**Kick-off: camera-flown fixed-wing drone with vertical take-off and landing**

Regional fire services and water boards want to look along dykes, canals and fire edges several kilometres away. Their multirotors come home too soon, and their fixed-wing drones need a field to land in. We will offer one small aircraft that cruises on a wing and takes off and lands vertically. The pilot flies it by a forward camera.

They buy by tender, and price carries most of the points, so this is a cheap product. Plan for 2,000 a year.

What it has to do:

- Cruise for 40 minutes at 40 km/h or faster on one battery, with 90 seconds of hover on top for take-off and landing.
- Run from a 14.8 V battery, to suit the chargers in the vehicles, and draw 48 W on average in cruise. That figure sets how many packs a crew carries.
- Weigh 860 g ready to fly.
- Wait unattended for take-off in a 5 m/s wind, and touch down at up to 0.5 m/s on level, hard ground.
- Stow fully assembled, aerials included, in a vehicle locker of 1000 x 500 x 350 mm.
- Carry the services' own equipment: a 5 V camera 30 mm wide, 28 mm high and 26 mm deep, weighing 29 g; a 5.8 GHz video transmitter; and a 433 MHz control receiver.
- Fly outdoors in dry weather. No rain rating is asked.

Crews look after the aircraft themselves. They must be able to change the battery without tools, and a motor with ordinary hand tools and without cutting the airframe. Settings are loaded through USB-C with the electronics left in place. A low battery must warn the pilot, but it must never stop the motors in the air.

Processes and suppliers are open.

---

**What the flight asks**

Bought parts weigh about 460 g. Foam, wood, boards, wire and screws come to an estimated 520 g. I therefore size everything for 980 g, or 9.6 N, although the target is 860 g.

A touchdown at 0.5 m/s, stopped within 6 mm, adds about 2 g to the weight. That makes 29 N, or 14 N a side. I take 3 g for manoeuvres as well.

**Stand it on its tail**

A wing with four extra lift rotors would keep the camera level in hover. Even at 25 g for each drive, it adds 100 g that is dead weight in cruise. Tilting the motors needs two more servos, and pivots that carry full thrust. I choose a tailsitter: two fixed motors and two elevons do all the work. The price is that the camera looks at the sky in hover, so the pilot lands by eye. Whether the services agree to that is still to be asked.

It stands on the rear edges of two tip fins, 228 mm high. These end at y 419, behind the trailing edge at 391 and the fuselage tail at 401. The centre of mass is 223 mm above the ground. The edges reach 109 mm to either side of the chord plane, and the equipment lifts the centre of mass an estimated 6 mm off that plane, so it tips at about 25 degrees. A 5 m/s wind on 0.2 m² pushes with 3.6 N at 150 mm height, or 0.54 N m. The weight holds 9.6 N x 0.103 m = 0.99 N m.

**Wing and balance**

A 1,000 mm span would fill the locker with no room for hands. At 860 mm the wing has 0.19 m². The lift coefficient is 0.7 at 40 km/h, which is high for a tailless wing, so I plan to cruise at 45 km/h and 0.54. The leading edge sweeps 22 degrees, which moves the lift aft, behind the nose and motors.

The mean chord is 238 mm, with its quarter point at y 212. Nose and nacelles move the neutral point to about 209. With the pack on its stop I estimate the centre of mass at 196, which is 5.4% of the chord ahead. The pack can move 8 mm forward, but not aft.

**Thrust for hover**

Two 146 mm propellers sweep 0.0335 m². Lifting 9.6 N takes 104 W ideally, or about 250 W at 42% overall efficiency. I use 2208 outrunners of 1800 KV. Hover asks 0.057 N m of each, against 0.06 N m rated. Full thrust is about 8 N a side, 1.7 times the weight, at 19 A. The speed controllers are rated at 30 A.

Forty minutes at 48 W take 32 Wh and 90 seconds of hover take 6. A 2.2 Ah lithium-polymer pack holds only 33 Wh. Four 3 Ah 18650 cells hold 44 Wh and give 45 A, against 38 A at full thrust.

**Elevons in the wash**

Each elevon runs from x 58 to 377 and so spans the whole wash of its propeller at x 157. A 13 g servo with a 14 mm arm drives a horn whose hole lies 20.5 mm from the hinge. Servo travel of 50 degrees gives 31 degrees up and 33 down. At the servo I estimate 0.02 N m in hover and 0.08 at full thrust and travel. It gives 0.06 steadily and 0.18 at stall, so full travel at full thrust must stay short; the autopilot still has to be set to limit it.

The 1.6 mm spring-steel pushrod buckles at about 100 N, while a stalled servo pushes with 13 N at neutral and up to 21 N at full travel. A snap clevis sets neutral.

A moulded foam web would save the hinge, but a torn web scraps the wing. I tape separate elevons on, with one strip underneath and one in the groove. A load either way then pulls a strip along its face.

**A hollow foam wing**

Laid-up composite costs too much hand work for this price. At 2,000 a year, bead-foam tools pay. I choose a firm grade of 150 g/L, because the fins land on their edges and the hinge tapes pull on the skins. A solid wing would hold 3.6 L and weigh 540 g. Skins of 3.2 and 3.4 mm over 0.186 m² weigh about 185 g, plus ribs. The wing is therefore an upper shell with the bays and nacelles, and a lower shell glued under it. The process asks for draft on every pocket, and for 1 to 2 mm of play between the large mouldings.

A 5 x 4 mm carbon tube, 630 mm long, crosses at y 316. That is just behind the battery bay and under the shallow rear bay, where a straight tube can pass. At 3 g the root moment is 14.4 N x 0.179 m = 2.6 N m. The tube alone would see 360 N/mm²; carbon tube with lengthwise fibres takes 600 or more.

**Motors that come out forwards**

Each motor sits on an aluminium cross, screwed to a 3 mm plywood firewall in a slot of the nacelle. The slot's front wall takes the thrust: 8 N on about 310 mm² is 0.026 N/mm². The cap is glued on and closes the slot.

The four cross screws lie on a 16.5 mm radius and the bell has a radius of 14, so a straight driver passes beside it. The cross leaves through a square way in the nacelle's mouth. The phase wires have bullet plugs and a loop of slack.

**Bays, boards and leads**

A plywood frame in the front bay carries the autopilot above and the power board below. A vented cover over them has a window for the USB-C plug. The battery stands against a plywood stop in hover, under a strap. One hatch, held by magnets, covers the bays.

Power and signal wires lie in grooves out to the nacelles, and the servo leads join them. Everything is soldered on the bench and only plugged in the aircraft. Speed controllers without voltage cut-off keep the motors turning, and the autopilot warns by radio and buzzer. The plywood is cut by laser, which needs no tools and makes the many openings cheap.

**Order of assembly**

Spar and lower shell go into the wing first, then rails, battery floor and the finished board tray. Motors on their firewalls follow, then speed controllers and caps, then elevons with their linkages. The fins slide onto tenons and plywood keys, and their outer skins close them. Camera, aerials, cover, battery and hatch come next, and the propellers last.

**Check against the brief**

- Mass 860 g: missed, at an estimated 980 g. The mouldings must change to a lighter foam grade before release, though it dents more easily and wants thicker skins, and the battery stop must move aft to keep the balance. The model doesn't have these changes yet: it still has the 150 g/L foam, with the skins and the battery stop as described above. At 100 g/L and equal thickness the 2.95 L of foam in all mouldings lose about 148 g, which would bring 832 g. That leaves 28 g, or 0.7 mm more on both skins of the wing. Whether this is stiff enough, and where the battery stop then stands, has to be worked out, and landing edges and taped hinges are to be tested in the softer foam.
- 40 minutes plus hover: 38 of 44 Wh by calculation; to be tested.
- 48 W and 40 km/h: with 8 W for electronics and half the rest lost, 45 km/h leaves 1.6 N for drag. That needs a lift-to-drag ratio of 6; to be tested.
- 14.8 V: met.
- Waiting in 5 m/s wind: by calculation it doesn't tip below 6.8 m/s of steady wind at 980 g, or 6.3 m/s at 860 g; gusts, and sliding on smooth ground, are to be tested.
- Touchdown at 0.5 m/s: not shown. The 6 mm stop is assumed, and a shorter one raises the load. How far fins and wing give on hard ground has to be worked out, then tested.
- Locker: met, at 860 x 433 x 313 mm with the whip aerial up.
- Camera: met. The camera's recess is 43 mm wide, for 30 mm.
- Radios: both have seats, but the brief gives no sizes; the buyer must supply them.
- Dry weather: met; the vents are open to rain.
- Battery without tools, motor with hand tools, USB-C in place: met.
- Low-battery warning without cut-off: the controllers have none; the warning is to be tested.
- Price: not costed; tools, bought parts and hand work must be priced before the tender.

Weak spots: the motors hover at 95% of their rated torque; the lighter foam would bring this down to 83% at 860 g. The pack and the motor supply have no fuse: one that opened in the air would stop both motors. A crushed or chafed lead could therefore set the pack alight. This stays open: a fuse that carries 38 A and opens only on a short, and sleeves over the leads, have to be worked out before release. Cooling of the speed controllers inside the nacelles is untested; their temperature must be measured in hover and at full thrust. Fins and caps are glued, so a broken one must be cut off.

design.py (build123d, millimetres) builds the pieces and their assembly, and ends with product, the parts list, where each made piece names the folder of its shop programs. Its other words: bodies: what moves as one, the first standing still; joins: how the copies of a body hold; joints: a tree, each at 0 in the pose drawn; loops: pins that close a linkage; cables: drawn only; order: each copy with the way it comes from, and how far; show: about six seconds of the product at work; flexes: a piece that bends as the hinge; slings: cloth or cord fast to two bodies; in_place: wound, tied or threaded where it sits; yearly: how many are made in a year; spec: the ratings, loads, sizes and flows of such a product; drives: what moves each axis; balances: it walks, flies, swims or balances. Part 1 of 2:

FILE: design.py
"""Twin-motor foam tailsitter, 860 mm span. x: toward the left wing, y: aft from the nose, z: up from the chord plane."""
import functools
import math
from bisect import bisect
from itertools import accumulate

from build123d import *


LENGTH = 419
DRAFT = 2  # of the foam's pockets
SEAM_DRAFT = 1  # of foam faces that meet at a seam
SEAM = 0.2  # room beside a foam cover
PLAY = 1  # between large mouldings, whose shrinkage may differ by 0.5 %; twice this at their far ends
PLY = 2  # trays and keys
SIDES = (1, -1)  # left, right

# Wing
ROOT_LE, TIP_LE, TRAILING = 80, 246, 391
TIP_X = 408
UPPER = 0.06  # height of the upper skin, in chords
LOWER = 0.05  # depth of the lower skin, in chords
EDGE = 3  # thickness of the trailing edge
ROOT_BLEND = [(20, 1), (32, 1), (44, 1), (48, 0.62), (52, 0.3), (56, 0.1), (60, 0.02), (64, 0)]  # x, share of the blend
NACELLE_BLEND = [(0, 1), (12, 1), (22, 1), (28, 0.8), (32, 0.4), (36, 0.12), (40, 0.02), (44, 0)]  # from the motor's axis, share
BLEND_LEAD, BLEND_SWELL = 8, 0.22  # a blend draws the leading edge forward and thickens the section
SPAR_Y, SPAR_Z, SPAR_D, SPAR_BORE, SPAR_LENGTH = 316, -1.5, 5, 4, 630

SKIN, UNDERSKIN, RIB, SPLIT = 3.2, 3.4, 3.6, -0.5
BELLY_X, BELLY_Y, LIP = 404, (66, 360), 5.5  # the lower shell's extent, and how far it keeps behind the leading edge
BELLY_NOTCH = (118, 193, 183)  # round the nacelle
ROOT_WALL, RIBS, BELLY_RIBS, FIN_RIBS = 48.7, (96.5, 157, 215, 262, 309, 356), (200, 275), (313, 365)

# Fuselage and nacelles: y, half width, bottom, top, fullness above, fullness below
FUSELAGE = [(-2, 14, -6, 10, 2.6, 2.6), (-0.5, 29, -14, 19, 3, 3), (4, 39, -21, 28, 3.4, 3.3), (14, 44.5, -27, 36, 3.8, 3.5), (35, 47.5, -32, 41, 4.2, 3.7),
            (70, 48.5, -34, 45, 4.5, 3.8), (150, 48.5, -34, 47, 4.5, 3.8), (240, 48.5, -32, 46, 4.5, 3.7), (310, 47, -26, 42, 4.2, 3.4),
            (355, 43, -18, 36, 3.8, 3), (382, 36, -12, 28, 3.2, 2.8), (395, 26, -7, 21, 2.8, 2.6), (401, 12, -3, 12, 2.4, 2.4)]
NACELLE = [(101, 21, -20, 20, 2, 2), (103, 25, -23, 24, 2, 2), (109, 29, -26, 28, 2.1, 2.1), (124, 31, -28, 31, 2.2, 2.2), (145, 31, -28, 31, 2.2, 2.2),
           (170, 28, -25, 27, 2.1, 2.1), (190, 21, -18, 21, 2, 2), (205, 12, -10, 15, 2, 2), (213, 5, -4, 8, 2, 2)]

# Bays and hatch
RIM = 24
HATCH_FRONT, HATCH_WALL, HATCH_ROOM = 63, 7, (76, 358)
RIM_LINE = [(235, RIM), (352, 16.5), (354, 19.5), (410, 10)]  # y, z: the seam sinks toward the tail, with a step on the way
BAY_FLOOR = -16
FRONT_BAY, FRONT_HALF, FRONT_FLOOR = (77, 159.5), 33.3, -3
WELL, WELL_HALF, WELL_FLOOR = (96, 158), 25, -18
BATTERY_BAY, BATTERY_HALF = (169, 309), 31.5
REAR_BAY, REAR_FLOOR = [(32, 295), (32, 326), (24, 363)], 4.5
VENT_AT, VENT = (16, 131), (16, 20)
REAR_VENT_Y, REAR_VENT = 343, (18, 8)
LUG_Y, LUG, LUG_FLOOR = 375, (31, 18), 8
GRIP_Y, GRIP_HALF, GRIP_FLOOR = 390, 13.5, 1  # the notch in the tail, where a finger gets under the hatch
TAIL_HOLE_Y, TAIL_HOLE = 393, 3
LEDGE_NOTCH, FRONT_ARCH = 52, 37
MAGNET_D, MAGNET_H = 6, 3
HATCH_MAGNETS = [(40.5, 125, RIM), (-40.5, 125, RIM), (0, LUG_Y, LUG_FLOOR)]  # the hatch's latch, 90 from the compass
RECESS_HALF, RECESS_BACK = 21.5, 14
CHEEK_Y, CHEEK_Z, CHEEK_X = (18, 46), (3, 11), 38  # the duct in each cheek, and its floor at the deep end
POWER_WAY = [(28, 147, 15), (50, 147, 16), (62, 148.5, 14), (96, 153.5, 11.5), (124, 155.5, 9.5)]  # floor of the wire groove
NOSE_WAY = [(52, 71, 19), (26, 88, 19)]  # floor of the notch for the GPS and camera leads
LEAD_X = 96.5  # the servo lead's groove
LEAD_WAY = [(LEAD_X, 154, 11.5), (LEAD_X, 200, 14), (LEAD_X, 254, 11.5)]

# Nacelle caps and propeller drives
MOTOR_X = 157
SEAT_Z, TUNNEL_TOP = 1, 14.5
SEAT = [(118, 90), (192, 90), (189, 162), (174, 179), (141, 179), (123, 160)]
PEG_AT, PEG_D, PEG_H = (131.5, 142), 11, 3
MOUTH_R, THROAT_R, ROOM_R, ROOM_END, SHELF_Y, SHELF_Z = 18, 16.5, 17.5, 172, 124, -8
CROSS_WAY = (15.5, 4)  # half side and corner radius of the way by which the driver goes in and the cross comes out
OUTLET_Y, OUTLET = 163.5, (12, 6)  # for the speed controller's cooling air
FIREWALL_Y, FIREWALL_D, FIREWALL_T, FIREWALL_BORE = 114, 41, 3, 10
TAPPING, PILOT, TAPPING_CLEAR = (2.2, 9.5), 1.6, 2.4
POINT_ROOM = (13.5, 4.5)  # half width and length of the room for the screws' points
CROSS_T, CROSS_PITCH, CROSS_END, CROSS_WAIST, CROSS_BORE = 2.5, 33, 6.4, 14, 5
M3_CLEAR, M3_SINK, M2_CLEAR = 3.2, 6.8, 2.2
MOTOR_D, MOTOR_H, MOTOR_FOOT, MOTOR_DEEP, STATOR_D, STACK = 28, 22, 25, 3.5, 22, 8  # outrunner 2208
MOTOR_HOLES = [(8, 0), (-8, 0), (0, 9.5), (0, -9.5)]  # M3, 16 x 19 motor standard
STUD_D, STUD_H = 5, 13  # M5 propeller seat
PROP_D, PROP_PITCH, HUB_D, HUB_H = 146, 102, 13, 7  # sold as 6 x 4 inch
BLADE = [(4, 8, 3, 25), (12, 12, 2.6, 32), (22, 17, 2, None), (35, 19, 1.7, None), (50, 17.5, 1.4, None), (62, 15, 1.1, None), (69, 13, 0.9, None),
         (PROP_D / 2, 11, 0.7, None)]  # radius, chord, thickness, and the angle where it isn't the pitch's
SPINNER_D, SPINNER_H = 9, 14
ESC, ESC_Y = (15, 28, 6), 145
BULLET, BULLET_Y, BULLET_Z, BULLET_X = (3.2, 18), 124, 13.2, (-4.2, 0, 4.2)  # the phase wires' plugs
PHASE_D, PHASE_Z, PHASE_RISE = 1.6, 9.8, (108.8, 112.2)  # they leave the windings side by side, and rise only behind the bell's rim

# Elevons and their linkage, in the hinge's frame: along it from the inner end, aft, up
ELEVON_X, HINGE_Y, HINGE_SWEEP, ELEVON_SPAN = (58, 377), 330, 3, 319
HINGE_Z, HINGE_GAP, END_GAP, BEVEL, NOSE_ROUND = -4.5, 0.5, 1.5, 35, 5
TAPE_W, TAPE_T = 19, 0.1
WEDGE = (45, -1.6)  # aft, up: where the elevon's flat underside runs out
SERVO_EARS, SERVO_AFT, SERVO_Z, SERVO_TURN = 49, -75, 8.5, 50
ELEVON_TURN, ROD_TURN = [-33, 31], [-49, 52]  # what the linkage makes of the servo's turn
SERVO_L, SERVO_W, SERVO_UP, SERVO_DOWN, SERVO_AX = 22.8, 12.2, 6.8, 15.9, 6.1  # 13 g micro servo
EAR_SPAN, EAR_T, COLLAR_D, COLLAR_H, SPLINE_D, SPLINE_H = 32.3, 2.5, 11.6, 4, 4.8, 3
ARM, ARM_T = 14, 1.5
ROD_D, ROD_BEND, ROD_NECK, ROD_TAIL, ROD_THREAD = 1.6, 3.2, 1, 3.2, 6  # spring wire needs wide bends
ROD_HOLE = 1.75  # the arm needs 1.72 to pass round the Z-bend
HORN_HOLE, HORN_T, HORN_SEAT, BACK_SEAT = (1, 16), 2, 5.5, -3
HORN_FOOT, FOOT_AFT, FOOT_T, TONGUE = (7.5, 13), 17, 1.5, 7
CLEVIS_W, CLEVIS_H, CLEVIS_SLOT, CLEVIS_THROAT, CLEVIS_L, CLEVIS_GRIP = 5.3, 4, 2.3, 12, 20, 4.5
PIN_D, PIN_HOLE = 1.6, 1.7
SPLINE_TOP = SERVO_UP + COLLAR_H + SPLINE_H
ARM_MID = SPLINE_TOP + 1.2 - ARM_T / 2
ROD_STEP = ROD_BEND + ROD_NECK / 2
ROD_U = SERVO_EARS + ARM_MID - ROD_STEP
ROD_L = math.hypot(HORN_HOLE[0] - SERVO_AFT, SERVO_Z + ARM - HORN_HOLE[1])
ROD_SLOPE = math.degrees(math.asin((SERVO_Z + ARM - HORN_HOLE[1]) / ROD_L))
ROD_END = ROD_L - CLEVIS_L + CLEVIS_GRIP

# Fins
FIN_X, FIN_LEAN = 429, 0.5  # outer face at the chord plane; the top leans outward
FIN_HALF, FIN_ROOT, FIN_TIP, FIN_EDGE = 114, 14, 7.5, 3
FIN_NOSE, FIN_TOP_FRONT, FIN_KNEE, FIN_WAIST = 233, 396, 52, 387
FIN_RIM = 5
TENON_Y, TENON = 282, (44, 6, 8)
KEY_Y, KEY_X, KEY_FOOT, KEY_TOP, KEY_SLOT = 313, (383, 415.5, 422), -2, 29, 370

# Trays and boards
FRAME_Y, FRAME_HALF, FRAME_R = (91, 159), 33, 9
POSTS = [(x, y) for x in (-28.5, 28.5) for y in (96, 153)]
POST_H = 20
RAIL, RAIL_AT = (8, 48, -FRONT_FLOOR), (29.2, 124.5)  # the tray is screwed to two strips
STACK_Y, STACK_PITCH = 120.5, 30.5  # 30.5 square, M3: the flight-controller standard
STACK_HOLES = [(x * STACK_PITCH / 2, STACK_Y + y * STACK_PITCH / 2) for x in SIDES for y in SIDES]
SPACER_H, BOARD_T, BOARD_R = 5, 1.6, 3
AUTOPILOT, POWER = (50, -29, 24), (42, -21, 35)  # width, and front and rear edge from the middle of the stack
LEAD_HOLE_Y, LEAD_SLOT_X = 151, 15
COVER_Y, COVER_PITCH, COVER_HOLE = (81, 166), (9.5, 8), 5.5
COVER_SCREWS = [(0, 96), (-28.5, 144), (28.5, 144)]
USB_WINDOW = (14, 7.5)  # for a USB-C plug of 12.35 x 6.5
FLOOR_Y, FLOOR, NOTCH_Y, STRAP_NOTCH = 239, (50, 132), 245, (44, 38)
STRAP_W, STRAP_T, PAD_T = 12, 1.2, 2
STRAP_Y = NOTCH_Y - STRAP_NOTCH[1] / 2 + STRAP_W / 2 + 0.5
BATTERY, CELL_D = (37, 70, 37), 18  # four 18650 cells, two by two
# With the pack on its stop the centre of mass lies at y 196, 13 ahead of the neutral point or 5.4 % of the mean chord; it can only be trimmed forward
STOP_Y, STOP, STOP_TENON, STOP_TENON_X = 247, (40, 3, 13), 9, 11  # the stop bears the pack in hover and on landing
BATTERY_Y = STOP_Y - BATTERY[1] / 2
PLUG, PLUG_Y = (15.6, 16, 8), 212  # XT60
DRIVE_PLUG, DRIVE_FOOT, DRIVE_TONGUE, DRIVE_PITCH, DRIVE_PIN = (10.2, 10, 5.2), 2.5, 6.4, 5, 1.6  # XT30
BALANCE_AT = (-21, 273)
REAR_PLATE = (36, 44)
BATTERY_PAD_X = 2.7  # where the battery's wires meet the power board
# The autopilot's sockets and the power board's, from the middle of the stack
SOCKETS = {"receiver": (-17, -25), "gps": (-5.5, -25), "camera": (5.5, -25), "video": (16, -25), "left esc": (21.2, 8), "left servo": (21.2, 16.5),
           "right esc": (-21.2, 8), "right servo": (-21.2, 16.5), "power": (0, 20.2), "usb": (12.5, 7.5), "link": (-12.5, 0)}

# Equipment
CAMERA, CAMERA_Z = (30, 26, 28), 6
GPS, GPS_PAD, GPS_AT, GPS_TILT, GPS_RELIEF = (39, 36, 11), (20, 24), (40, 40.6), 7, 4.5  # the strain relief ends ahead of the hatch
RECEIVER, RECEIVER_Y = (34, 10, 18), 84
VIDEO_AT, VIDEO_SEAT, VIDEO_PAD = (75, 175), 14.5, (23, 13, 4)
AERIAL_AT, AERIAL_L, WHIP_AT, WHIP_L, RAKE = (104.5, 242, 5), 121, (-71, 185, 13), 191, 13
SOCKET_D = 11
CORE_D, BEND = 0.8, 3.05  # signal wire; the radius of a cable's bends, in diameters
SMA_D, SMA_PITCH, SMA_BODY = 6.35, 0.706, 6  # SMA, 1/4-36
SMA_TAIL, SMA_TOP = 13, 24

TRAY_TOP = PLY + POST_H
BATTERY_Z = BAY_FLOOR + PLY + PAD_T
BATTERY_TOP = BATTERY_Z + BATTERY[2]
UP = (Align.CENTER, Align.CENTER, Align.MIN)
DOWN = (Align.CENTER, Align.CENTER, Align.MAX)


def slope(degrees):
    return math.tan(math.radians(degrees))


# ---------------------------------------------------------------- the foam's outer form

def section(y, half, bottom, top, above, below):
    """A rounded outline across the aircraft at y. Both halves lean in from the chord plane, for draft."""
    edges = []
    for high, power in ((top, above), (bottom, below)):
        lean = slope(DRAFT) * abs(high)
        turns = [k * math.pi / 400 for k in range(401)]
        rise = [math.sin(t) ** (2 / power) if 0 < k < 400 else 0 for k, t in enumerate(turns)]
        fine = [Vector((half - lean * r) * math.copysign(abs(math.cos(t)) ** (2 / power), math.cos(t)), y, high * r) for t, r in zip(turns, rise)]
        run = [0, *accumulate((b - a).length for a, b in zip(fine, fine[1:]))]
        spots = [(bisect(run, s := run[-1] * k / 12) - 1, s) for k in range(1, 12)]
        points = [fine[0], *(fine[i] + (fine[i + 1] - fine[i]) * ((s - run[i]) / (run[i + 1] - run[i])) for i, s in spots), fine[-1]]
        ways = [Vector(-lean, 0, way * high).normalized() * (run[-1] / 12) for way in (1, -1)]
        edges.append(Edge.make_spline(points, ways, parameters=list(range(13)), scale=False))
    return Wire(edges)


def faired(rows, steps, count):
    """count rows at even steps, on curves that pass through the given rows and never overshoot them."""
    rates = [[(v - u) / h for u, v in zip(a, b)] for a, b, h in zip(rows, rows[1:], steps)]
    slopes = [rates[0], *([2 * p * q / (p + q) if p * q > 0 else 0 for p, q in zip(a, b)] for a, b in zip(rates, rates[1:])), rates[-1]]
    even = []
    for i in range(count):
        s, k = i * sum(steps) / (count - 1), 0
        while k < len(steps) - 1 and s > steps[k]:
            s, k = s - steps[k], k + 1
        t, h = s / steps[k], steps[k]
        even.append([(1 + 2 * t) * (1 - t) ** 2 * a + t * (1 - t) ** 2 * h * p + t * t * (3 - 2 * t) * b + t * t * (t - 1) * h * q
                     for a, b, p, q in zip(rows[k], rows[k + 1], slopes[k], slopes[k + 1])])
    return even


def streamlined(rows, count):
    """A smooth body through count sections."""
    steps = [math.hypot(b[0] - a[0], 2 * (b[1] - a[1])) for a, b in zip(rows, rows[1:])]
    return Solid.make_loft([section(*row) for row in faired(rows, steps, count)])


def leading(x):
    return ROOT_LE + (TIP_LE - ROOT_LE) * abs(x) / TIP_X


def fullness(u):
    """The NACA four-digit thickness at the share u of the chord; 1 at the thickest place."""
    return 10 * (0.2969 * math.sqrt(u) - 0.126 * u - 0.3516 * u ** 2 + 0.2843 * u ** 3 - 0.1036 * u ** 4)


def skin_z(x, y, height=UPPER):
    """The distance of the wing's upper or lower face from the chord plane."""
    chord = TRAILING - leading(x)
    u = (y - leading(x)) / chord
    return height * chord * fullness(u) + EDGE / 2 * u


def aerofoil(x, blend=0.0, reach=1.0, grow=0.0):
    """The wing's section at x. A blend fades out at the share reach of the chord; grow thickens it all round."""
    front, chord = leading(x) - grow, TRAILING - leading(x) + 2 * grow
    skins = []
    for way, height in ((1, UPPER), (-1, LOWER)):
        high, points = height * chord + grow, []
        for u in [(k / 10) ** 2 for k in range(11)]:
            fade = blend * max(1 - (u / reach) ** 2, 0) ** 2
            points.append((x, front + chord * u - BLEND_LEAD * fade, way * (high * fullness(u) * (1 + BLEND_SWELL * fade) + (EDGE / 2 + grow) * u)))
        ways = [(0, 0, way * high * 0.297 * (1 + BLEND_SWELL * blend)), (0, 0.2 * chord, way * (0.2 * (EDGE / 2 + grow) - 0.485 * high))]
        skins.append(Edge.make_spline(points, ways, parameters=list(range(11)), scale=False))
    return Wire([*skins, Edge.make_line(skins[0] @ 1, skins[1] @ 1)])


def panel(inner, outer):
    return Solid.make_loft([aerofoil(inner), aerofoil(outer)], ruled=True)


@functools.cache
def fuselage():
    return streamlined(FUSELAGE, 40)


@functools.cache
def nacelle():
    """The left nacelle with the stretch of wing that blends into it."""
    stations = [(-x, share) for x, share in NACELLE_BLEND[:0:-1]] + NACELLE_BLEND
    with BuildPart() as body:
        add(Solid.make_loft([aerofoil(MOTOR_X + x, share, 0.45) for x, share in stations]))
        with Locations((MOTOR_X, 0, 0)):
            add(streamlined(NACELLE, 20))
    return body.part


def hinge_frame(side):
    return Location((side * ELEVON_X[0], HINGE_Y, 0), (0, 0, side * HINGE_SWEEP))


def hinge_y(x):
    return HINGE_Y + (x - ELEVON_X[0]) * slope(HINGE_SWEEP)


def outline(corners, radius=0.0):
    """A flat face through the corners; radius is one for all, or one for each."""
    with BuildSketch() as sketch:
        Polygon(*corners, align=None)
        for corner, r in zip(corners, radius if isinstance(radius, list) else [radius] * len(corners)):
            if r:
                fillet(sketch.vertices().sort_by_distance(corner)[0], r)
    face = sketch.sketch.face()
    return face if face.normal_at().Z > 0 else -face


def symmetric(half, radius=0.0):
    """The face through the left corners and their mirror images."""
    return outline(half + [(-x, y) for x, y in half[::-1]], radius)


def oblong(x0, x1, y0, y1, radius=0.0):
    return outline([(x0, y0), (x1, y0), (x1, y1), (x0, y1)], radius)


def centred(x, y, size, radius=0.0, grow=0.0):
    half, length = size[0] / 2 + grow, size[1] / 2 + grow
    return oblong(x - half, x + half, y - length, y + length, radius)


def disc(x, y, d):
    return Pos(x, y) * Face(Wire.make_circle(d / 2))


def drafted(face, z, height, taper):
    """The face set at z and extruded up or down; a positive taper narrows it."""
    start = Pos(0, 0, z) * (face if height > 0 else -face)
    return Solid.extrude_taper(start, (0, 0, height), taper)


def pocket(face, floor, height=45):
    """Room that opens from its floor: upward, or with a negative height downward."""
    return drafted(face, floor, height, -DRAFT)


def magnet_pockets(places, way):
    """Under (-1) or over (1) the faces at which the magnets meet."""
    return [pocket(disc(x, y, MAGNET_D + 0.1), z + way * MAGNET_H, -way * (MAGNET_H + 1)) for x, y, z in places]


def groove(way, width):
    """Rooms that open upward from a floor which runs through the points."""
    rooms = []
    for a, b in zip(map(Vector, way), map(Vector, way[1:])):
        along = (b - a).normalized()
        across = Vector(-along.Y, along.X).normalized()
        rings = [Wire.make_polygon([end + along * (ahead * (0.5 + wider)) + across * (beside * (width / 2 + wider)) + Vector(0, 0, up)
                                    for end, ahead, beside in ((a, -1, -1), (b, 1, -1), (b, 1, 1), (a, -1, 1))])
                 for up, wider in ((0, 0), (25, 25 * slope(DRAFT)))]
        rooms.append(Solid.make_loft(rings, ruled=True))
    return rooms


def rim_line(play=0.0):
    """y and z along the hatch's seam, with its step moved forward by the play."""
    start, foot, head, end = map(Vector, RIM_LINE)
    return [(p.X, p.Y) for p in (start, foot + (start - foot).normalized() * play, head + (head - end).normalized() * play, end)]


def above_rim(gap=0.0):
    """All that lies over the hatch's seat; with a gap, the front wall leans the other way and the step has play."""
    lean = 40 * slope(SEAM_DRAFT) * (1 if gap else -1)
    with BuildPart() as room:
        with BuildSketch(Plane.YZ):
            add(outline([(HATCH_FRONT + gap, RIM), *rim_line(2 * PLAY if gap else 0), (RIM_LINE[-1][0], RIM + 40), (HATCH_FRONT + gap + lean, RIM + 40)]))
        extrude(amount=60, both=True)
    return room.part


def cross_way(grow=0.0):
    """The square way through the nacelle's throat, as a face across the motor's axis."""
    half, r = CROSS_WAY[0] + grow, CROSS_WAY[1] + grow
    wide = half * (1 + slope(DRAFT))
    return Plane.XZ * outline([(half, -half), (wide, 0), (half, half), (-half, half), (-wide, 0), (-half, -half)], [r, 0, r, r, 0, r])


def motor_room():
    """The left nacelle's hollow: mouth, throat, firewall slot, room for the screws' points, and the speed controller's room with its shelf.
    The slot's front wall bears the thrust."""
    rim, front, rear, lean = FIREWALL_D / 2 + 0.1, FIREWALL_Y - 0.05, FIREWALL_Y + FIREWALL_T + 0.05, 5 * slope(DRAFT)
    nose = NACELLE[0][0]
    with BuildPart() as room:
        with BuildSketch():
            add(outline([(0, nose - 6), (MOUTH_R, nose - 6), (MOUTH_R, nose + 1), (THROAT_R, front - lean), (rim, front), (rim, rear), (ROOM_R, rear + lean),
                         (ROOM_R - 1, ROOM_END - 12), (ROOM_R - 8, ROOM_END - 2), (0, ROOM_END)]))
        revolve(axis=Axis.Y)
        extrude(Pos(0, nose - 5) * cross_way(), FIREWALL_Y + 6 - nose, dir=(0, 1, 0))
        half, length = POINT_ROOM
        add([pocket(oblong(-half, half, rear - 1, rear + length), way * half, -way * half) for way in SIDES])
        add(drafted(oblong(-20, 20, SHELF_Y, ROOM_END + 5), SHELF_Z, -15, -DRAFT), mode=Mode.SUBTRACT)
    return Pos(MOTOR_X, 0, 0) * room.part


def seat_outline():
    return outline(SEAT, [0, 0, 20, 20, 20, 20])


def tape_land():
    """The rebate under the left hinge, in which the tape lies."""
    return hinge_frame(1) * pocket(oblong(-1, ELEVON_SPAN + 2, -TAPE_W / 2 - 0.3, TAPE_W / 2 + 0.3), HINGE_Z, -10)


def tenon(play=0.0):
    with BuildPart() as tongue:
        with BuildSketch(Plane.YZ.offset(TIP_X - 1)):
            with Locations((TENON_Y, 0)):
                SlotOverall(TENON[0] + 2 * play, TENON[1] + 2 * play)
        extrude(amount=TENON[2] + 1 + 2 * play, taper=DRAFT)
    return tongue.part


def cheek_duct():
    """The ramp in the left cheek with its passage to the camera; a side core forms it."""
    (front, rear), (low, high) = CHEEK_Y, CHEEK_Z
    rings = [Wire.make_polygon([(x, front - grow, low - grow), (x, y, low - grow), (x, y, high + grow), (x, front - grow, high + grow)])
             for x, y, grow in ((28, front + 7, -0.4), (CHEEK_X, front + 8, 0), (52, rear + 10, 0.5))]
    return Solid.make_loft(rings, ruled=True)


def gps_plane():
    return Pos(0, *GPS_AT) * Rot(GPS_TILT, 0, 0)


def raked(foot):
    return Pos(*foot) * Rot(-RAKE, 0, 0)


def aerial_socket():
    """Its rear wall leans with the aerial and holds it; its front wall is drawn out for the mould."""
    deep, half = 14, SMA_BODY / 2 + 0.05
    rings = [Wire.make_circle(half), Wire(Edge.make_ellipse(half + deep * slope(RAKE + 2 * SEAM_DRAFT) / 2, half + deep * slope(SEAM_DRAFT),
                                                            Plane((0, -deep * slope(RAKE + 2 * SEAM_DRAFT) / 2, deep), x_dir=(0, 1, 0))))]
    return raked(AERIAL_AT) * Solid.make_loft([rings[0].rotate(Axis.Z, 90), rings[1]], ruled=True)


@functools.cache
def half_wing():
    """The left wing outboard of the root, with all that both sides share."""
    blend_in, blend_out = MOTOR_X - NACELLE_BLEND[-1][0], MOTOR_X + NACELLE_BLEND[-1][0]
    inner, outer = ELEVON_X[0] - END_GAP / 2, ELEVON_X[1] + END_GAP / 2
    front, rear, floor = SERVO_AFT - SERVO_AX - 0.1, SERVO_AFT - SERVO_AX + SERVO_L + 0.1, SERVO_Z - SERVO_W / 2
    ear = (EAR_SPAN - SERVO_L) / 2
    with BuildPart() as half:
        add(Solid.make_loft([aerofoil(x, share) for x, share in ROOT_BLEND]))
        add([panel(ROOT_BLEND[-1][0], blend_in), nacelle(), panel(blend_out, TIP_X), tenon()])
        # the elevon's cut-out and the land for its tape
        cut_out = outline([(inner, hinge_y(inner) - HINGE_GAP), (outer, hinge_y(outer) - HINGE_GAP), (outer, TRAILING + 9), (inner, TRAILING + 9)])
        add([drafted(cut_out, 0, height, -SEAM_DRAFT) for height in (15, -15)], mode=Mode.SUBTRACT)
        add(tape_land(), mode=Mode.SUBTRACT)
        # the cap's seat with its peg, and the motor's room
        add(drafted(seat_outline(), SEAT_Z, 40, -SEAM_DRAFT), mode=Mode.SUBTRACT)
        add(drafted(disc(*PEG_AT, PEG_D), SEAT_Z, PEG_H, 5))
        add(motor_room(), mode=Mode.SUBTRACT)
        add(pocket(centred(MOTOR_X, OUTLET_Y, OUTLET, 2.5), SHELF_Z + 0.5, -25), mode=Mode.SUBTRACT)
        # the servo's pocket, with slots for its ears and for the swing of its arm
        with Locations(hinge_frame(1)):
            add(pocket(oblong(SERVO_EARS - SERVO_DOWN - 0.1, SERVO_EARS + SPLINE_TOP + 4, front, rear), floor, 20), mode=Mode.SUBTRACT)
            add(pocket(oblong(SERVO_EARS - 0.3, SERVO_EARS + EAR_T + 0.3, front - ear, rear + ear), floor, 20), mode=Mode.SUBTRACT)
            add(pocket(oblong(SERVO_EARS + ARM_MID - 1.6, SERVO_EARS + ARM_MID + 1.6, front - 6, SERVO_AFT), SERVO_Z + 1, 20), mode=Mode.SUBTRACT)
        add(groove(LEAD_WAY, 2.4), mode=Mode.SUBTRACT)
        add(drafted(oblong(KEY_SLOT, TIP_X + 5, KEY_Y - PLY / 2 - 0.05, KEY_Y + PLY / 2 + 0.05), KEY_FOOT, 15, -SEAM_DRAFT), mode=Mode.SUBTRACT)
    return half.part


def both(*shapes):
    """The left ones and their mirror images."""
    return [*shapes, *(shape.mirror(Plane.YZ) for shape in shapes)]


# ---------------------------------------------------------------- foam pieces

def rear_bay(grow=0.0):
    half = [(x + grow, y + more) for (x, y), more in zip(REAR_BAY, (0, 0, grow))]
    return symmetric(half, [0, 30, 4, 4, 30, 0])


@functools.cache
def solid_wing():
    """Wing, tub and lower nacelles, before they are cored out."""
    with BuildPart() as wing:
        add(fuselage())
        add(both(half_wing()))
        add(above_rim(), mode=Mode.SUBTRACT)
        # front bay: ledges for the tray's rails beside a vented well
        add(pocket(oblong(-FRONT_HALF, FRONT_HALF, *FRONT_BAY, [8, 8, 0, 0]), FRONT_FLOOR), mode=Mode.SUBTRACT)
        add(pocket(oblong(-WELL_HALF, WELL_HALF, *WELL, 3), WELL_FLOOR, -WELL_FLOOR), mode=Mode.SUBTRACT)
        add(both(pocket(disc(*RAIL_AT, 3), PLY - TAPPING[1] - 0.7, 6)), mode=Mode.SUBTRACT)
        add(both(pocket(centred(*VENT_AT, VENT, 7.5), WELL_FLOOR, -25)), mode=Mode.SUBTRACT)
        add(pocket(oblong(-LEDGE_NOTCH / 2, LEDGE_NOTCH / 2, HATCH_FRONT + 2, FRONT_BAY[0] + 6), RIM - 2, 4), mode=Mode.SUBTRACT)
        # battery bay, the strap's groove and the notch for the battery lead
        add(pocket(oblong(-BATTERY_HALF, BATTERY_HALF, *BATTERY_BAY, 8), BAY_FLOOR), mode=Mode.SUBTRACT)
        add(pocket(oblong(-28, 28, STRAP_Y - STRAP_W / 2 - 2, STRAP_Y + STRAP_W / 2 + 2, 3), BAY_FLOOR - 2, 4), mode=Mode.SUBTRACT)
        add(pocket(oblong(-9, 9, FRONT_BAY[1] - 3, BATTERY_BAY[0] + 3), 14, 15), mode=Mode.SUBTRACT)
        # rear bay with its vent, the recess for the hatch's lug, and the finger notch
        add(pocket(rear_bay(), REAR_FLOOR), mode=Mode.SUBTRACT)
        add(pocket(centred(0, REAR_VENT_Y, REAR_VENT, 3.5), REAR_FLOOR, -35), mode=Mode.SUBTRACT)
        add(pocket(oblong(-LUG[0] / 2 - SEAM, LUG[0] / 2 + SEAM, REAR_BAY[-1][1] - 3, LUG_Y + LUG[1] / 2 + 2 * PLAY, 1.5), LUG_FLOOR, 15), mode=Mode.SUBTRACT)
        add(pocket(oblong(-GRIP_HALF, GRIP_HALF, GRIP_Y, LENGTH, 1.5), GRIP_FLOOR, 20), mode=Mode.SUBTRACT)
        add(magnet_pockets(HATCH_MAGNETS, -1), mode=Mode.SUBTRACT)
        # nose: the camera's recess, the ducts in the cheeks, the GPS seat
        add([drafted(oblong(-RECESS_HALF, RECESS_HALF, -10, RECESS_BACK), 0, height, -SEAM_DRAFT) for height in (45, -45)], mode=Mode.SUBTRACT)
        add(both(pocket(oblong(9, 30, RECESS_BACK - 2, CHEEK_Y[0] + 9, 1.5), CHEEK_Z[1] + 1, -50)), mode=Mode.SUBTRACT)
        add(both(cheek_duct()), mode=Mode.SUBTRACT)
        add(gps_plane() * drafted(centred(0, 0, GPS_PAD, 2, 1), 0, 6, -20), mode=Mode.SUBTRACT)
        # ways for the leads, and seats for the transmitter and the aerials
        add(both(*groove(POWER_WAY, 6)), mode=Mode.SUBTRACT)
        add(groove(NOSE_WAY, 9), mode=Mode.SUBTRACT)
        add(pocket(centred(*VIDEO_AT, VIDEO_PAD, 1, 0.5), VIDEO_SEAT, 10), mode=Mode.SUBTRACT)
        add([aerial_socket(), raked(WHIP_AT) * drafted(disc(0, 0, SOCKET_D), 0, 12, -RAKE - DRAFT)], mode=Mode.SUBTRACT)
    return wing.part


def lining(x):
    """The wing's section at x, inside its skins."""
    front, skins = leading(x) + LIP + 2, []
    for way, height, wall in ((1, UPPER, SKIN), (-1, LOWER, UNDERSKIN)):
        stations = [front + (BELLY_Y[1] - 8 - front) * k * (0.03 + 0.007 * k) for k in range(11)]
        rises = [skin_z(x, y + 0.5, height) - skin_z(x, y - 0.5, height) for y in stations]
        skins.append(Edge.make_spline([(x, y, way * (skin_z(x, y, height) - wall * math.hypot(1, rise))) for y, rise in zip(stations, rises)], parameters=list(range(11))))
    return Wire([*skins, *(Edge.make_line(skins[0] @ end, skins[1] @ end) for end in (0, 1))])


def fuselage_lining(side, roof):
    return streamlined([(y, half - side, bottom + roof, top - roof, above, below) for y, half, bottom, top, above, below in FUSELAGE[4:-2]], 20)


def front_edge(inner, inset, tip):
    """The corners along the left leading edge and round the nacelle, inset from the lower shell's outline."""
    left, right, back = BELLY_NOTCH[0] - inset, BELLY_NOTCH[1] + inset, BELLY_NOTCH[2] + inset
    edge = [(x, leading(x) + LIP + 1.1 * inset) for x in (inner, left, right, tip)]
    return [*edge[:2], (left, back), (right, back), *edge[2:]]


def belly_plan(inset, play):
    """It is set against the nose, so its play along the aircraft lies at the rear."""
    shoulder, tip, ahead = ROOT_WALL + 8 - inset, BELLY_X - inset - play, max(play - SEAM, 0)
    return symmetric([(shoulder, BELLY_Y[0] + inset - ahead), *front_edge(shoulder, inset, tip), (tip, BELLY_Y[1] - inset - ahead)])


def belly_zone(play=0.0):
    """All that lies under the split and belongs to the lower shell; with play, its edge leans the other way. Glue fills the play."""
    deep = 36
    lean = deep * slope(SEAM_DRAFT) * (1 if play else -1)
    return Solid.make_loft([Pos(0, 0, z) * belly_plan(inset, play).outer_wire() for z, inset in ((SPLIT, play), (SPLIT - deep, play + lean))], ruled=True)


def riser(face, way, taper):
    """From just beyond the split, up (1) or down (-1) through a shell."""
    return drafted(face, SPLIT - way * 0.5, way * 40, taper)


def tubs():
    """The bays with their walls and floors; they hang from the upper shell."""
    return [pocket(oblong(-FRONT_HALF - SKIN, FRONT_HALF + SKIN, FRONT_BAY[0] - SKIN, BATTERY_BAY[0] + 9), FRONT_FLOOR - SKIN),
            pocket(oblong(-WELL_HALF - SKIN, WELL_HALF + SKIN, WELL[0] - SKIN, BATTERY_BAY[0], 3), WELL_FLOOR - SKIN, 20),
            *both(pocket(disc(*RAIL_AT, 3 + 2 * SKIN), PLY - TAPPING[1] - 0.7 - SKIN, 8)),
            pocket(oblong(-BATTERY_HALF - SKIN, BATTERY_HALF + SKIN, BATTERY_BAY[0] - SKIN, BATTERY_BAY[1] + SKIN, 8 + SKIN), BAY_FLOOR - SKIN),
            pocket(centred(0, STRAP_Y, (56, STRAP_W + 4), 3, SKIN), BAY_FLOOR - 2 - SKIN, 4),
            pocket(rear_bay(SKIN), REAR_FLOOR - SKIN), pocket(centred(0, REAR_VENT_Y, REAR_VENT, 5, SKIN + 0.3), -5, 8)]


def power_pad():
    (inner, y0, z0), (outer, y1, z1) = POWER_WAY[0], POWER_WAY[-1]
    return groove([(inner, y0 - 1, z0 - SKIN), (outer, y1 + 0.5, z1 - SKIN)], 9 + 2 * SKIN)


def panel_rooms(way):
    """The cells of the left wing's upper (1) or lower (-1) shell."""
    inset, rim = UNDERSKIN + PLAY, HINGE_GAP + SKIN if way > 0 else TAPE_W / 2 + 0.3 + UNDERSKIN
    tip = BELLY_X - inset - PLAY
    plan = outline([*front_edge(ROOT_WALL, inset, tip), *[(x, hinge_y(x) - rim) for x in (tip, ROOT_WALL)]])
    with BuildPart() as rooms:
        add(Solid.make_loft([lining(ROOT_WALL - 2 + (BELLY_X - ROOT_WALL + 2) * k / 6) for k in range(7)]))
        add(riser(plan, way, SEAM_DRAFT), mode=Mode.INTERSECT)
        webs = [oblong(x - RIB / 2, x + RIB / 2, 0, TRAILING) for x in RIBS] + [oblong(KEY_SLOT - SKIN, TIP_X, KEY_Y - PLY / 2 - SKIN, KEY_Y + PLY / 2 + SKIN)]
        add([Pos(0, 0, -way) * riser(web, way, -SEAM_DRAFT) for web in webs], mode=Mode.SUBTRACT)
        if way > 0:  # floors under the grooves, the seats and the servo
            front, rear = SERVO_AFT - SERVO_AX - SKIN, SERVO_AFT - SERVO_AX + SERVO_L + SKIN
            servo = [oblong(SERVO_EARS - SERVO_DOWN - SKIN, SERVO_EARS, front, rear), oblong(SERVO_EARS - SKIN - 0.5, SERVO_EARS + SPLINE_TOP + 4 + SKIN, front - 6, rear + 5)]
            pads = [*power_pad(), pocket(oblong(LEAD_X - 4.6, LEAD_X + 4.6, LEAD_WAY[0][1], LEAD_WAY[-1][1]), LEAD_WAY[0][2] - SKIN),
                    pocket(centred(VIDEO_AT[0], VIDEO_AT[1] + 5, (34, 34)), WHIP_AT[2] - 1.5 - SKIN), pocket(centred(*AERIAL_AT[:2], (14, 16)), SPLIT - 2),
                    *[hinge_frame(1) * pocket(pad, SPLIT - 2) for pad in servo]]
            for pad in pads:
                add(pad, mode=Mode.SUBTRACT)
    return rooms.part


def spar_groove(way):
    floor = SPAR_Z + way * SPAR_D / 2
    return drafted(centred(0, SPAR_Y, (SPAR_LENGTH + 2, SPAR_D + 0.1)), floor, SPLIT - way * 0.3 - floor, -SEAM_DRAFT)


def make_wing():
    """The upper shell, with the solid nose, the bays and the lower nacelles."""
    half = [(width - SKIN, y) for y, width, *_ in FUSELAGE[6:-3]]
    half.insert(0, (half[0][0], WELL[0] + 4))
    with BuildPart() as sides:
        add(riser(symmetric(half), 1, 3))
        add(Pos(0, 0, -SKIN) * above_rim(), mode=Mode.SUBTRACT)
        add(both(*power_pad(), pocket(disc(*HATCH_MAGNETS[0][:2], 16), RIM - MAGNET_H - SKIN)), mode=Mode.SUBTRACT)
        add(belly_zone())
        for tub in tubs():
            add(tub, mode=Mode.SUBTRACT)
    with BuildPart() as wing:
        add(solid_wing())
        add(sides.part, mode=Mode.SUBTRACT)
        add(both(panel_rooms(1)), mode=Mode.SUBTRACT)
        add(spar_groove(1), mode=Mode.SUBTRACT)
    return wing.part


def hull_plan():
    return oblong(-55, 55, BELLY_Y[0] + UNDERSKIN + SEAM, BELLY_Y[1] - UNDERSKIN - 2 * PLAY)


def make_belly():
    """The lower shell of both wings and the fuselage."""
    with BuildPart() as hull:
        add(fuselage_lining(UNDERSKIN, UNDERSKIN))
        add(riser(hull_plan(), -1, SEAM_DRAFT), mode=Mode.INTERSECT)
        add([drafted(centred(0, y, (110, RIB)), BAY_FLOOR - SKIN - SEAM, -20, -SEAM_DRAFT) for y in BELLY_RIBS], mode=Mode.SUBTRACT)  # under the battery
    with BuildPart() as belly:
        add(solid_wing())
        add(belly_zone(PLAY), mode=Mode.INTERSECT)
        add(hull.part, mode=Mode.SUBTRACT)
        add(both(panel_rooms(-1)), mode=Mode.SUBTRACT)
        add(spar_groove(-1), mode=Mode.SUBTRACT)
    return belly.part


def hatch_hollow(share=1.0):
    """The room under the hatch that leaves this share of its walls."""
    more = HATCH_WALL * (1 - share) / 2
    with BuildPart() as hollow:
        add(fuselage_lining(HATCH_WALL * share, SKIN * share))
        add(drafted(oblong(-55, 55, HATCH_ROOM[0] - more, HATCH_ROOM[1] + more), 10, 38, 10), mode=Mode.INTERSECT)
    return hollow.part


def make_hatch():
    with BuildPart() as hatch:
        add(fuselage())
        add(above_rim(SEAM), mode=Mode.INTERSECT)
        add(hatch_hollow() - [pocket(disc(x, y, MAGNET_D + 2 * SKIN), z - 1) for x, y, z in HATCH_MAGNETS[:2]], mode=Mode.SUBTRACT)
        add(drafted(oblong(-LUG[0] / 2, LUG[0] / 2, LUG_Y - LUG[1] / 2, LUG_Y + LUG[1] / 2, 2), LUG_FLOOR, 10, -DRAFT))
        add(pocket(oblong(-LEDGE_NOTCH / 2, LEDGE_NOTCH / 2, HATCH_FRONT - 2, HATCH_ROOM[0] + 8), FRONT_ARCH, RIM - 2 - FRONT_ARCH), mode=Mode.SUBTRACT)
        add(pocket(disc(0, TAIL_HOLE_Y, TAIL_HOLE), LUG_FLOOR, 20), mode=Mode.SUBTRACT)
        add(magnet_pockets(HATCH_MAGNETS, 1), mode=Mode.SUBTRACT)
        add(drafted(oblong(-24, 24, HATCH_FRONT - 12, HATCH_FRONT + 4, 7), 41, 8, -55), mode=Mode.SUBTRACT)  # the dip behind the GPS
    return hatch.part


def make_left_cap():
    with BuildSketch() as plan:
        add(seat_outline())
        offset(amount=-SEAM, kind=Kind.INTERSECTION)
    y = POWER_WAY[-1][1]
    with BuildPart() as cap:
        add(nacelle())
        add(drafted(plan.sketch.face(), SEAT_Z, 40, SEAM_DRAFT), mode=Mode.INTERSECT)
        add(motor_room(), mode=Mode.SUBTRACT)
        add(drafted(disc(*PEG_AT, PEG_D + 2 * SEAM), SEAT_Z - 1, PEG_H + 1.3, 3), mode=Mode.SUBTRACT)
        add(pocket(oblong(SEAT[0][0], MOTOR_X - 7, y - 3.5, y + 3.5), TUNNEL_TOP, -15), mode=Mode.SUBTRACT)  # the power wires' tunnel
    return cap.part


def make_right_cap():
    with BuildPart() as cap:
        add(make_left_cap())
        mirror(about=Plane.YZ, mode=Mode.REPLACE)
    return cap.part


def make_left_elevon():
    inner, outer = ELEVON_X[0] + END_GAP / 2, ELEVON_X[1] - END_GAP / 2
    nose = HINGE_Z + 1
    with BuildPart() as elevon:
        add(panel(ELEVON_X[0] - 2, ELEVON_X[1] + 2))
        add(drafted(oblong(inner, outer, HINGE_Y - 5, TRAILING + 5), -10, 22, SEAM_DRAFT), mode=Mode.INTERSECT)
        with BuildSketch(Plane(hinge_frame(1) * Plane.YZ.location)):
            add(outline([(HINGE_GAP, -12), (HINGE_GAP, nose), (HINGE_GAP + 20 * slope(BEVEL), nose + 20), (-30, nose + 20), (-30, -12)]))
        extrude(amount=ELEVON_SPAN + 10, both=True, mode=Mode.SUBTRACT)
        fillet(elevon.edges().filter_by(lambda edge: edge.length > ELEVON_SPAN / 2).sort_by(Axis.Z)[-1], NOSE_ROUND)
        with BuildSketch(Plane(hinge_frame(1) * Plane.YZ.location)):
            add(outline([(-5, -12), (80, -12), (80, WEDGE[1]), WEDGE, (TAPE_W / 2 + 0.3, HINGE_Z), (-5, HINGE_Z)]))
        extrude(amount=ELEVON_SPAN + 10, both=True, mode=Mode.SUBTRACT)
        seat = oblong(-HORN_FOOT[0] / 2 - SEAM, HORN_FOOT[0] / 2 + SEAM, -HORN_FOOT[1] / 2 - 2, HORN_FOOT[1] / 2 + SEAM)
        with Locations(hinge_frame(1) * Pos(ROD_U, FOOT_AFT)):
            add([pocket(seat, HORN_SEAT, 6), pocket(seat, BACK_SEAT, -6)], mode=Mode.SUBTRACT)
            add(drafted(oblong(-HORN_T / 2 - 0.05, HORN_T / 2 + 0.05, -TONGUE / 2 - 0.1, TONGUE / 2 + 0.1), BACK_SEAT, 11, -SEAM_DRAFT), mode=Mode.SUBTRACT)
    return elevon.part


def make_right_elevon():
    with BuildPart() as elevon:
        add(make_left_elevon())
        mirror(about=Plane.YZ, mode=Mode.REPLACE)
    return elevon.part


FIN_PLANE, RIGHT_FIN_PLANE = [Plane((side * FIN_X, 0, 0), x_dir=(0, 1, 0), z_dir=(side, 0, -slope(FIN_LEAN))) for side in SIDES]


def fin_outline(rounded=True):
    upper = [(FIN_TOP_FRONT, FIN_HALF), (LENGTH, FIN_HALF), (LENGTH, FIN_KNEE)]
    return outline([(FIN_NOSE, 0), *[(y, -z) for y, z in upper], (FIN_WAIST, 0), *upper[::-1]], [10, 5, 5, 5, 25, 5, 5, 5] if rounded else 0)


def inboard_of_fin(wall=0.0):
    """All inboard of the left fin's inner face, which thins toward both tips, and a wall into it."""
    tip = [(0.5 - FIN_TIP + wall, way * (FIN_HALF + 4)) for way in SIDES]
    with BuildPart() as room:
        with BuildSketch(Plane(FIN_PLANE.origin, x_dir=FIN_PLANE.z_dir, z_dir=(0, -1, 0))):
            with BuildLine():
                ThreePointArc(tip[0], (wall - FIN_ROOT, 0), tip[1])
                Polyline(tip[1], (-30, tip[1][1]), (-30, tip[0][1]), tip[0])
            make_face()
        extrude(amount=-LENGTH - 10)
    return room.part


def make_fin_skin():
    """The flat outer face of either fin; it lies on z = 0."""
    with BuildPart() as skin:
        add(drafted(fin_outline(), 0, SKIN, DRAFT))
        fillet(skin.faces().sort_by(Axis.Z)[-1].edges(), FIN_EDGE)
    return skin.part


def make_left_fin():
    with BuildSketch() as cells:
        add(fin_outline(False))
        offset(amount=-FIN_RIM, kind=Kind.INTERSECTION)
        add([oblong(0, LENGTH, -TENON[1] / 2 - 0.5, TENON[1] / 2 + 0.5), centred(KEY_Y, KEY_TOP / 2, (PLY, KEY_TOP), 0, SKIN)], mode=Mode.SUBTRACT)
        add([centred(y, 0, (RIB, 2 * FIN_HALF)) for y in FIN_RIBS], mode=Mode.SUBTRACT)
    with BuildPart() as fin:
        add(FIN_PLANE.location * drafted(fin_outline(), -SKIN, -FIN_ROOT, DRAFT))
        add(inboard_of_fin(), mode=Mode.SUBTRACT)
        fillet(min(fin.faces().sort_by(SortBy.AREA)[-2:], key=lambda face: face.center().X).edges(), FIN_EDGE)
        add([FIN_PLANE.location * drafted(cell if cell.normal_at().Z > 0 else -cell, 0.5 - SKIN, SKIN - FIN_ROOT + 2, DRAFT) - inboard_of_fin(SKIN) for cell in cells.faces()], mode=Mode.SUBTRACT)
        stub = [Pos(x - TIP_X, 0, 0) * aerofoil(TIP_X, grow=grow) for x, grow in ((TIP_X, 0), (FIN_X - FIN_ROOT + 2.5, 0.6))]
        add(Solid.make_loft(stub, ruled=True))
        add(tenon(0.1), mode=Mode.SUBTRACT)
        with BuildSketch(Plane.YZ.offset(KEY_X[2])):
            with Locations((KEY_Y, (KEY_FOOT + KEY_TOP) / 2)):
                Rectangle(PLY + 0.1, KEY_TOP - KEY_FOOT + 0.2)
        extrude(amount=TIP_X - KEY_X[2] - 1, taper=-SEAM_DRAFT, mode=Mode.SUBTRACT)
    return fin.part


def make_right_fin():
    with BuildPart() as fin:
        add(make_left_fin())
        mirror(about=Plane.YZ, mode=Mode.REPLACE)
    return fin.part


# ---------------------------------------------------------------- plywood and metal pieces

def make_fin_key():
    inner, corner, outer = KEY_X
    with BuildPart() as key:
        with BuildSketch():
            add(outline([(inner, KEY_FOOT), (outer, KEY_FOOT), (outer, KEY_TOP), (corner, KEY_TOP), (corner - 0.8, skin_z(TIP_X, KEY_Y) + 0.3), (inner, skin_z(inner, KEY_Y) + 0.2)]))
        extrude(amount=PLY)
    return key.part


def make_firewall():
    with BuildPart() as firewall:
        with BuildSketch():
            Circle(FIREWALL_D / 2)
            Circle(FIREWALL_BORE / 2, mode=Mode.SUBTRACT)
            with PolarLocations(CROSS_PITCH / 2, 4, 45):
                Circle(PILOT / 2, mode=Mode.SUBTRACT)
            with Locations((0, FIREWALL_D / 2)):
                SlotOverall(18, 7, rotation=90, mode=Mode.SUBTRACT)  # for the phase wires
        extrude(amount=FIREWALL_T)
    return firewall.part


def make_tray_rail():
    with BuildPart() as rail:
        with BuildSketch():
            Rectangle(*RAIL[:2])
            Circle(PILOT / 2, mode=Mode.SUBTRACT)
        extrude(amount=RAIL[2])
    return rail.part


def make_battery_floor():
    with BuildPart() as floor:
        with BuildSketch():
            RectangleRounded(*FLOOR, 8)
            with Locations(*[(side * FLOOR[0] / 2, NOTCH_Y - FLOOR_Y) for side in SIDES]):
                Rectangle(FLOOR[0] - STRAP_NOTCH[0], STRAP_NOTCH[1], mode=Mode.SUBTRACT)
            with Locations(*[(side * STOP_TENON_X, STOP_Y + STOP[1] / 2 - FLOOR_Y) for side in SIDES]):
                Rectangle(STOP_TENON + 0.1, STOP[1] + 0.1, mode=Mode.SUBTRACT)  # mortises for the stop
        extrude(amount=PLY)
    return floor.part


def make_battery_stop():
    """It stands on the floor along y = 0, with two tenons through it."""
    width, thick, high = STOP
    with BuildPart() as stop:
        with BuildSketch():
            add(oblong(-width / 2, width / 2, 0, high, [0, 0, 4, 4]))
            with Locations(*[(side * STOP_TENON_X, -PLY / 2) for side in SIDES]):
                Rectangle(STOP_TENON, PLY)
        extrude(amount=thick)
    return stop.part


def frame_outline():
    return oblong(-FRAME_HALF, FRAME_HALF, *FRAME_Y, [FRAME_R, FRAME_R, 0, 0])


def make_controller_frame():
    with BuildPart() as frame:
        with BuildSketch():
            add(frame_outline())
            with Locations((0, STACK_Y)):
                RectangleRounded(52, 36, 3, mode=Mode.SUBTRACT)
            with Locations(*STACK_HOLES):
                Circle(4)
                Circle(M3_CLEAR / 2, mode=Mode.SUBTRACT)
            with Locations((0, STACK_Y)):
                with GridLocations(42, 42, 2, 2):
                    Circle(1.25, mode=Mode.SUBTRACT)  # for a larger autopilot
            with Locations(*POSTS):
                Circle(M2_CLEAR / 2, mode=Mode.SUBTRACT)
            with Locations(*[(side * RAIL_AT[0], RAIL_AT[1]) for side in SIDES]):
                Circle(TAPPING_CLEAR / 2, mode=Mode.SUBTRACT)
            with Locations((0, POSTS[0][1] + 0.5)):
                Circle(3.5, mode=Mode.SUBTRACT)
            with Locations((0, LEAD_HOLE_Y)):
                Circle(5, mode=Mode.SUBTRACT)  # for the battery lead
            with Locations(*[(side * LEAD_SLOT_X, LEAD_HOLE_Y) for side in SIDES]):
                SlotOverall(15, 6, mode=Mode.SUBTRACT)  # for the speed controllers' wires
            with Locations(*[(side * FRAME_HALF, 145) for side in SIDES]):
                SlotOverall(14, 7, mode=Mode.SUBTRACT)
        extrude(amount=PLY)
    return frame.part


def make_cover_frame():
    with BuildPart() as frame:
        with BuildSketch():
            add(frame_outline())
            with Locations((0, 127)):
                RectangleRounded(50, 52, FRAME_R, mode=Mode.SUBTRACT)
            with Locations(*POSTS, *COVER_SCREWS):
                Circle(M2_CLEAR / 2, mode=Mode.SUBTRACT)
        extrude(amount=PLY)
    return frame.part


def make_vented_cover():
    across, along = COVER_PITCH
    rows = [(POSTS[0][1] + k * along, 6 if k % 2 else 7) for k in range(-1, 9)]
    vents = [((i - (count - 1) / 2) * across, y) for y, count in rows for i in range(count)]
    vents = [(x, y) for x, y in vents if (x, y) not in COVER_SCREWS and not (abs(x) > 20 and y > COVER_SCREWS[1][1])]
    usb = Vector(SOCKETS["usb"]) + (0, STACK_Y)
    vents = [vent for vent in vents if (usb - vent).length > along + 1]
    with BuildPart() as cover:
        with BuildSketch():
            add(oblong(-FRAME_HALF, FRAME_HALF, *COVER_Y, [FRAME_R, FRAME_R, 1, 1]))
            with Locations(*vents):
                Circle(COVER_HOLE / 2, mode=Mode.SUBTRACT)
            with Locations(usb):
                RectangleRounded(*USB_WINDOW, 1.5, mode=Mode.SUBTRACT)
            with Locations(*COVER_SCREWS):
                Circle(M2_CLEAR / 2, mode=Mode.SUBTRACT)
            with Locations(*[(side * FRAME_HALF, POSTS[1][1]) for side in SIDES]):
                SlotOverall(16, 7, mode=Mode.SUBTRACT)  # clears the rear screws
        extrude(amount=PLY)
    return cover.part

def make_rear_plate():
    half, front, rear = REAR_PLATE[0] / 2, 18 - REAR_PLATE[1], 18
    with BuildPart() as plate:
        with BuildSketch():
            add(outline([(half - 3, front), (half, front + 7), (half, rear), (-half, rear), (-half, front + 7), (3 - half, front)], 1.5))
            Circle(11, mode=Mode.SUBTRACT)
            with GridLocations(28, 28, 2, 2):
                Circle(M2_CLEAR / 2, mode=Mode.SUBTRACT)
            with Locations((-4, -19)):
                Rectangle(8, 7, mode=Mode.SUBTRACT)
            with Locations((7.5, -20)):
                Circle(3.25, mode=Mode.SUBTRACT)
        extrude(amount=PLY)
    return plate.part


def make_pushrod():
    """The origin lies in the servo arm's hole; the long leg runs along +y."""
    with BuildPart() as rod:
        with BuildLine() as path:
            FilletPolyline((ROD_STEP, -ROD_BEND - ROD_TAIL), (ROD_STEP, 0), (-ROD_STEP, 0), (-ROD_STEP, ROD_END), radius=ROD_BEND)
        with BuildSketch(Plane((ROD_STEP, -ROD_BEND - ROD_TAIL, 0), z_dir=(0, 1, 0))):
            Circle(ROD_D / 2)
        sweep(path=path.line)
    return rod.part


# ---------------------------------------------------------------- bought: nylon fittings

def make_horn():
    """x is aft of the hinge, y up; the blade is symmetric about z = 0."""
    aft, high = HORN_HOLE
    front, rear, top = FOOT_AFT - HORN_FOOT[1] / 2, FOOT_AFT + HORN_FOOT[1] / 2, HORN_SEAT + FOOT_T
    end = BACK_SEAT - FOOT_T - 1
    with BuildPart() as horn:
        with BuildSketch():
            add(outline([(front, top - 0.5), (rear - 1, top - 0.5), (aft + 7, high + 7), (aft + 2, high + 7), (aft - 2.6, high + 1), (aft - 2.6, high - 2.4), (front - 2, high - 6)],
                        [0, 0, 1.5, 1.5, 2, 2, 2]))
            add(oblong(FOOT_AFT - TONGUE / 2, FOOT_AFT + TONGUE / 2, end, top, [1, 1, 0, 0]))
            with Locations(HORN_HOLE, (aft + 3.5, high + 4)):
                Circle(PIN_HOLE / 2, mode=Mode.SUBTRACT)
        extrude(amount=HORN_T / 2, both=True)
        add([drafted(oblong(front, rear, HORN_SEAT, top), 0, way * HORN_FOOT[0] / 2, 0.6) for way in SIDES])
    return horn.part


def make_horn_backing():
    with BuildPart() as backing:
        with BuildSketch():
            RectangleRounded(*HORN_FOOT, 1.5)
            Rectangle(HORN_T + 0.1, TONGUE + 0.1, mode=Mode.SUBTRACT)
        extrude(amount=FOOT_T)
    return backing.part


def make_clevis():
    """The origin lies on the pin, which stands on one cheek and snaps into the other; the rod comes from -y."""
    half = CLEVIS_W / 2
    with BuildPart() as clevis:
        with BuildSketch():
            add(outline([(-2, -CLEVIS_L), (2, -CLEVIS_L), (half, -CLEVIS_THROAT - 1), (half, 2.4), (-half, 2.4), (-half, -CLEVIS_THROAT - 1)], [0.6, 0.6, 0, 0.6, 0.6, 0]))
            add(oblong(-CLEVIS_SLOT / 2, CLEVIS_SLOT / 2, -CLEVIS_THROAT, 3, [0.6, 0.6, 0, 0]), mode=Mode.SUBTRACT)
        extrude(amount=CLEVIS_H / 2, both=True)
        with Locations((0.3, 0, 0)):
            Cylinder(PIN_D / 2, CLEVIS_W, rotation=(0, 90, 0))
        with Locations(Plane.XZ.offset(CLEVIS_L)):
            Hole(ROD_D / 2, CLEVIS_GRIP + 2)  # M1.6
    return clevis.part


# ---------------------------------------------------------------- circuit boards, about the middle of their stack

def board(width, front, rear, wire_holes=()):
    with BuildPart() as plate:
        with BuildSketch():
            add(oblong(-width / 2, width / 2, front, rear, BOARD_R))
            with GridLocations(STACK_PITCH, STACK_PITCH, 2, 2):
                Circle(M3_CLEAR / 2, mode=Mode.SUBTRACT)
            for x, d in wire_holes:
                with Locations(*[(side * x, LEAD_HOLE_Y - STACK_Y) for side in SIDES]):
                    Circle(d / 2, mode=Mode.SUBTRACT)
        extrude(amount=BOARD_T)
    return plate.part


def make_autopilot_board():
    return board(*AUTOPILOT)


def make_power_board():
    return board(*POWER, [(BATTERY_PAD_X, 2.8), *[(LEAD_SLOT_X + way * DRIVE_PITCH / 2, DRIVE_PIN + 0.2) for way in SIDES]])


# ---------------------------------------------------------------- bought: drives

def make_motor_cross():
    reach, waist, end = CROSS_PITCH / 2 + CROSS_END / 2, CROSS_WAIST / 2, CROSS_END / 2
    corners = [Vector(x, y).rotate(Axis.Z, 90 * k) for k in range(4) for x, y in ((reach, -end - 0.4), (reach, end + 0.4), (waist, waist))]
    with BuildPart() as cross:
        with BuildSketch():
            add(outline([(corner.X, corner.Y) for corner in corners], 3))
            Circle(CROSS_BORE / 2, mode=Mode.SUBTRACT)
            with PolarLocations(CROSS_PITCH / 2, 4):
                Circle(TAPPING_CLEAR / 2, mode=Mode.SUBTRACT)
        extrude(amount=CROSS_T)
        with Locations(Plane.XY.rotated((180, 0, 0))):
            with Locations(*MOTOR_HOLES):
                CounterSinkHole(M3_CLEAR / 2, M3_SINK / 2, counter_sink_angle=90)
    return cross.part


def make_motor_base():
    with BuildPart() as base:
        with BuildSketch():
            Circle(MOTOR_FOOT / 2)
            with PolarLocations(MOTOR_FOOT / 2, 4, 45):
                Circle(4, mode=Mode.SUBTRACT)
            with Locations(*MOTOR_HOLES):
                Circle(1.5, mode=Mode.SUBTRACT)
        extrude(amount=MOTOR_DEEP)
        Cylinder(4.5, MOTOR_H - 3, align=UP)  # the bearing tube
        Cylinder(2.1, MOTOR_H, align=UP, mode=Mode.SUBTRACT)
    return base.part


def make_motor_windings():
    with BuildPart() as stator:
        with Locations((0, 0, MOTOR_H / 2 + 0.5)):
            Cylinder(STATOR_D / 2, STACK)
            Cylinder(STATOR_D / 2 - 1, MOTOR_H - 8)
            Cylinder(4.5, MOTOR_H, mode=Mode.SUBTRACT)
            with PolarLocations(9.3, 12):
                Box(6.6, 0.9, MOTOR_H, mode=Mode.SUBTRACT)
    return stator.part


def make_motor_bell():
    with BuildPart() as bell:
        with BuildSketch(Plane.XZ):
            add(outline([(0, 0.5), (2, 0.5), (2, MOTOR_H - 2.6), (STATOR_D / 2 + 0.3, MOTOR_H - 3), (STATOR_D / 2 + 0.3, MOTOR_DEEP + 0.5), (MOTOR_D / 2, MOTOR_DEEP + 0.5),
                         (MOTOR_D / 2, MOTOR_H - 3.5), (MOTOR_D / 2 - 2, MOTOR_H - 1.5), (5.5, MOTOR_H - 1), (5.5, MOTOR_H), (STUD_D / 2, MOTOR_H),
                         (STUD_D / 2, MOTOR_H + STUD_H - 0.5), (STUD_D / 2 - 0.5, MOTOR_H + STUD_H), (0, MOTOR_H + STUD_H)]))
        revolve(axis=Axis.Z)
        with Locations((0, 0, MOTOR_H - 5)):
            Torus(MOTOR_D / 2, 0.3, mode=Mode.SUBTRACT)  # seam between the lid and the magnets' ring
        with BuildSketch(Plane.XY.offset(MOTOR_H)):
            with PolarLocations(8.6, 6, 30):
                RectangleRounded(4.6, 5.4, 1.5)  # air windows
        extrude(amount=-4, mode=Mode.SUBTRACT)
    return bell.part


def make_left_propeller():
    """Right-handed about +z, its way of thrust."""
    rows = [(radius, chord, thick, angle or math.degrees(math.atan(PROP_PITCH / (2 * math.pi * radius)))) for radius, chord, thick, angle in BLADE]
    sections = []
    for radius, chord, thick, angle in faired(rows, [b[0] - a[0] for a, b in zip(rows, rows[1:])], 12):
        plane = Plane((radius, 0, HUB_H / 2), x_dir=Vector(0, 1, 0).rotate(Axis.X, angle), z_dir=(1, 0, 0))
        faces = [[plane.from_local_coords((way * chord / 2 * math.cos(k * math.pi / 6), way * thick / 2 * math.sin(k * math.pi / 6))) for k in range(7)] for way in SIDES]
        sections.append(Wire([Edge.make_spline(points, parameters=list(range(7))) for points in faces]))
    with BuildPart() as propeller:
        Cylinder(HUB_D / 2, HUB_H, align=UP)
        with PolarLocations(0, 2):
            add(Solid.make_loft(sections))
        Cylinder(STUD_D / 2 + 0.025, HUB_H, align=UP, mode=Mode.SUBTRACT)
    return propeller.part


def make_right_propeller():
    with BuildPart() as propeller:
        add(make_left_propeller())
        mirror(about=Plane.XZ, mode=Mode.REPLACE)
    return propeller.part
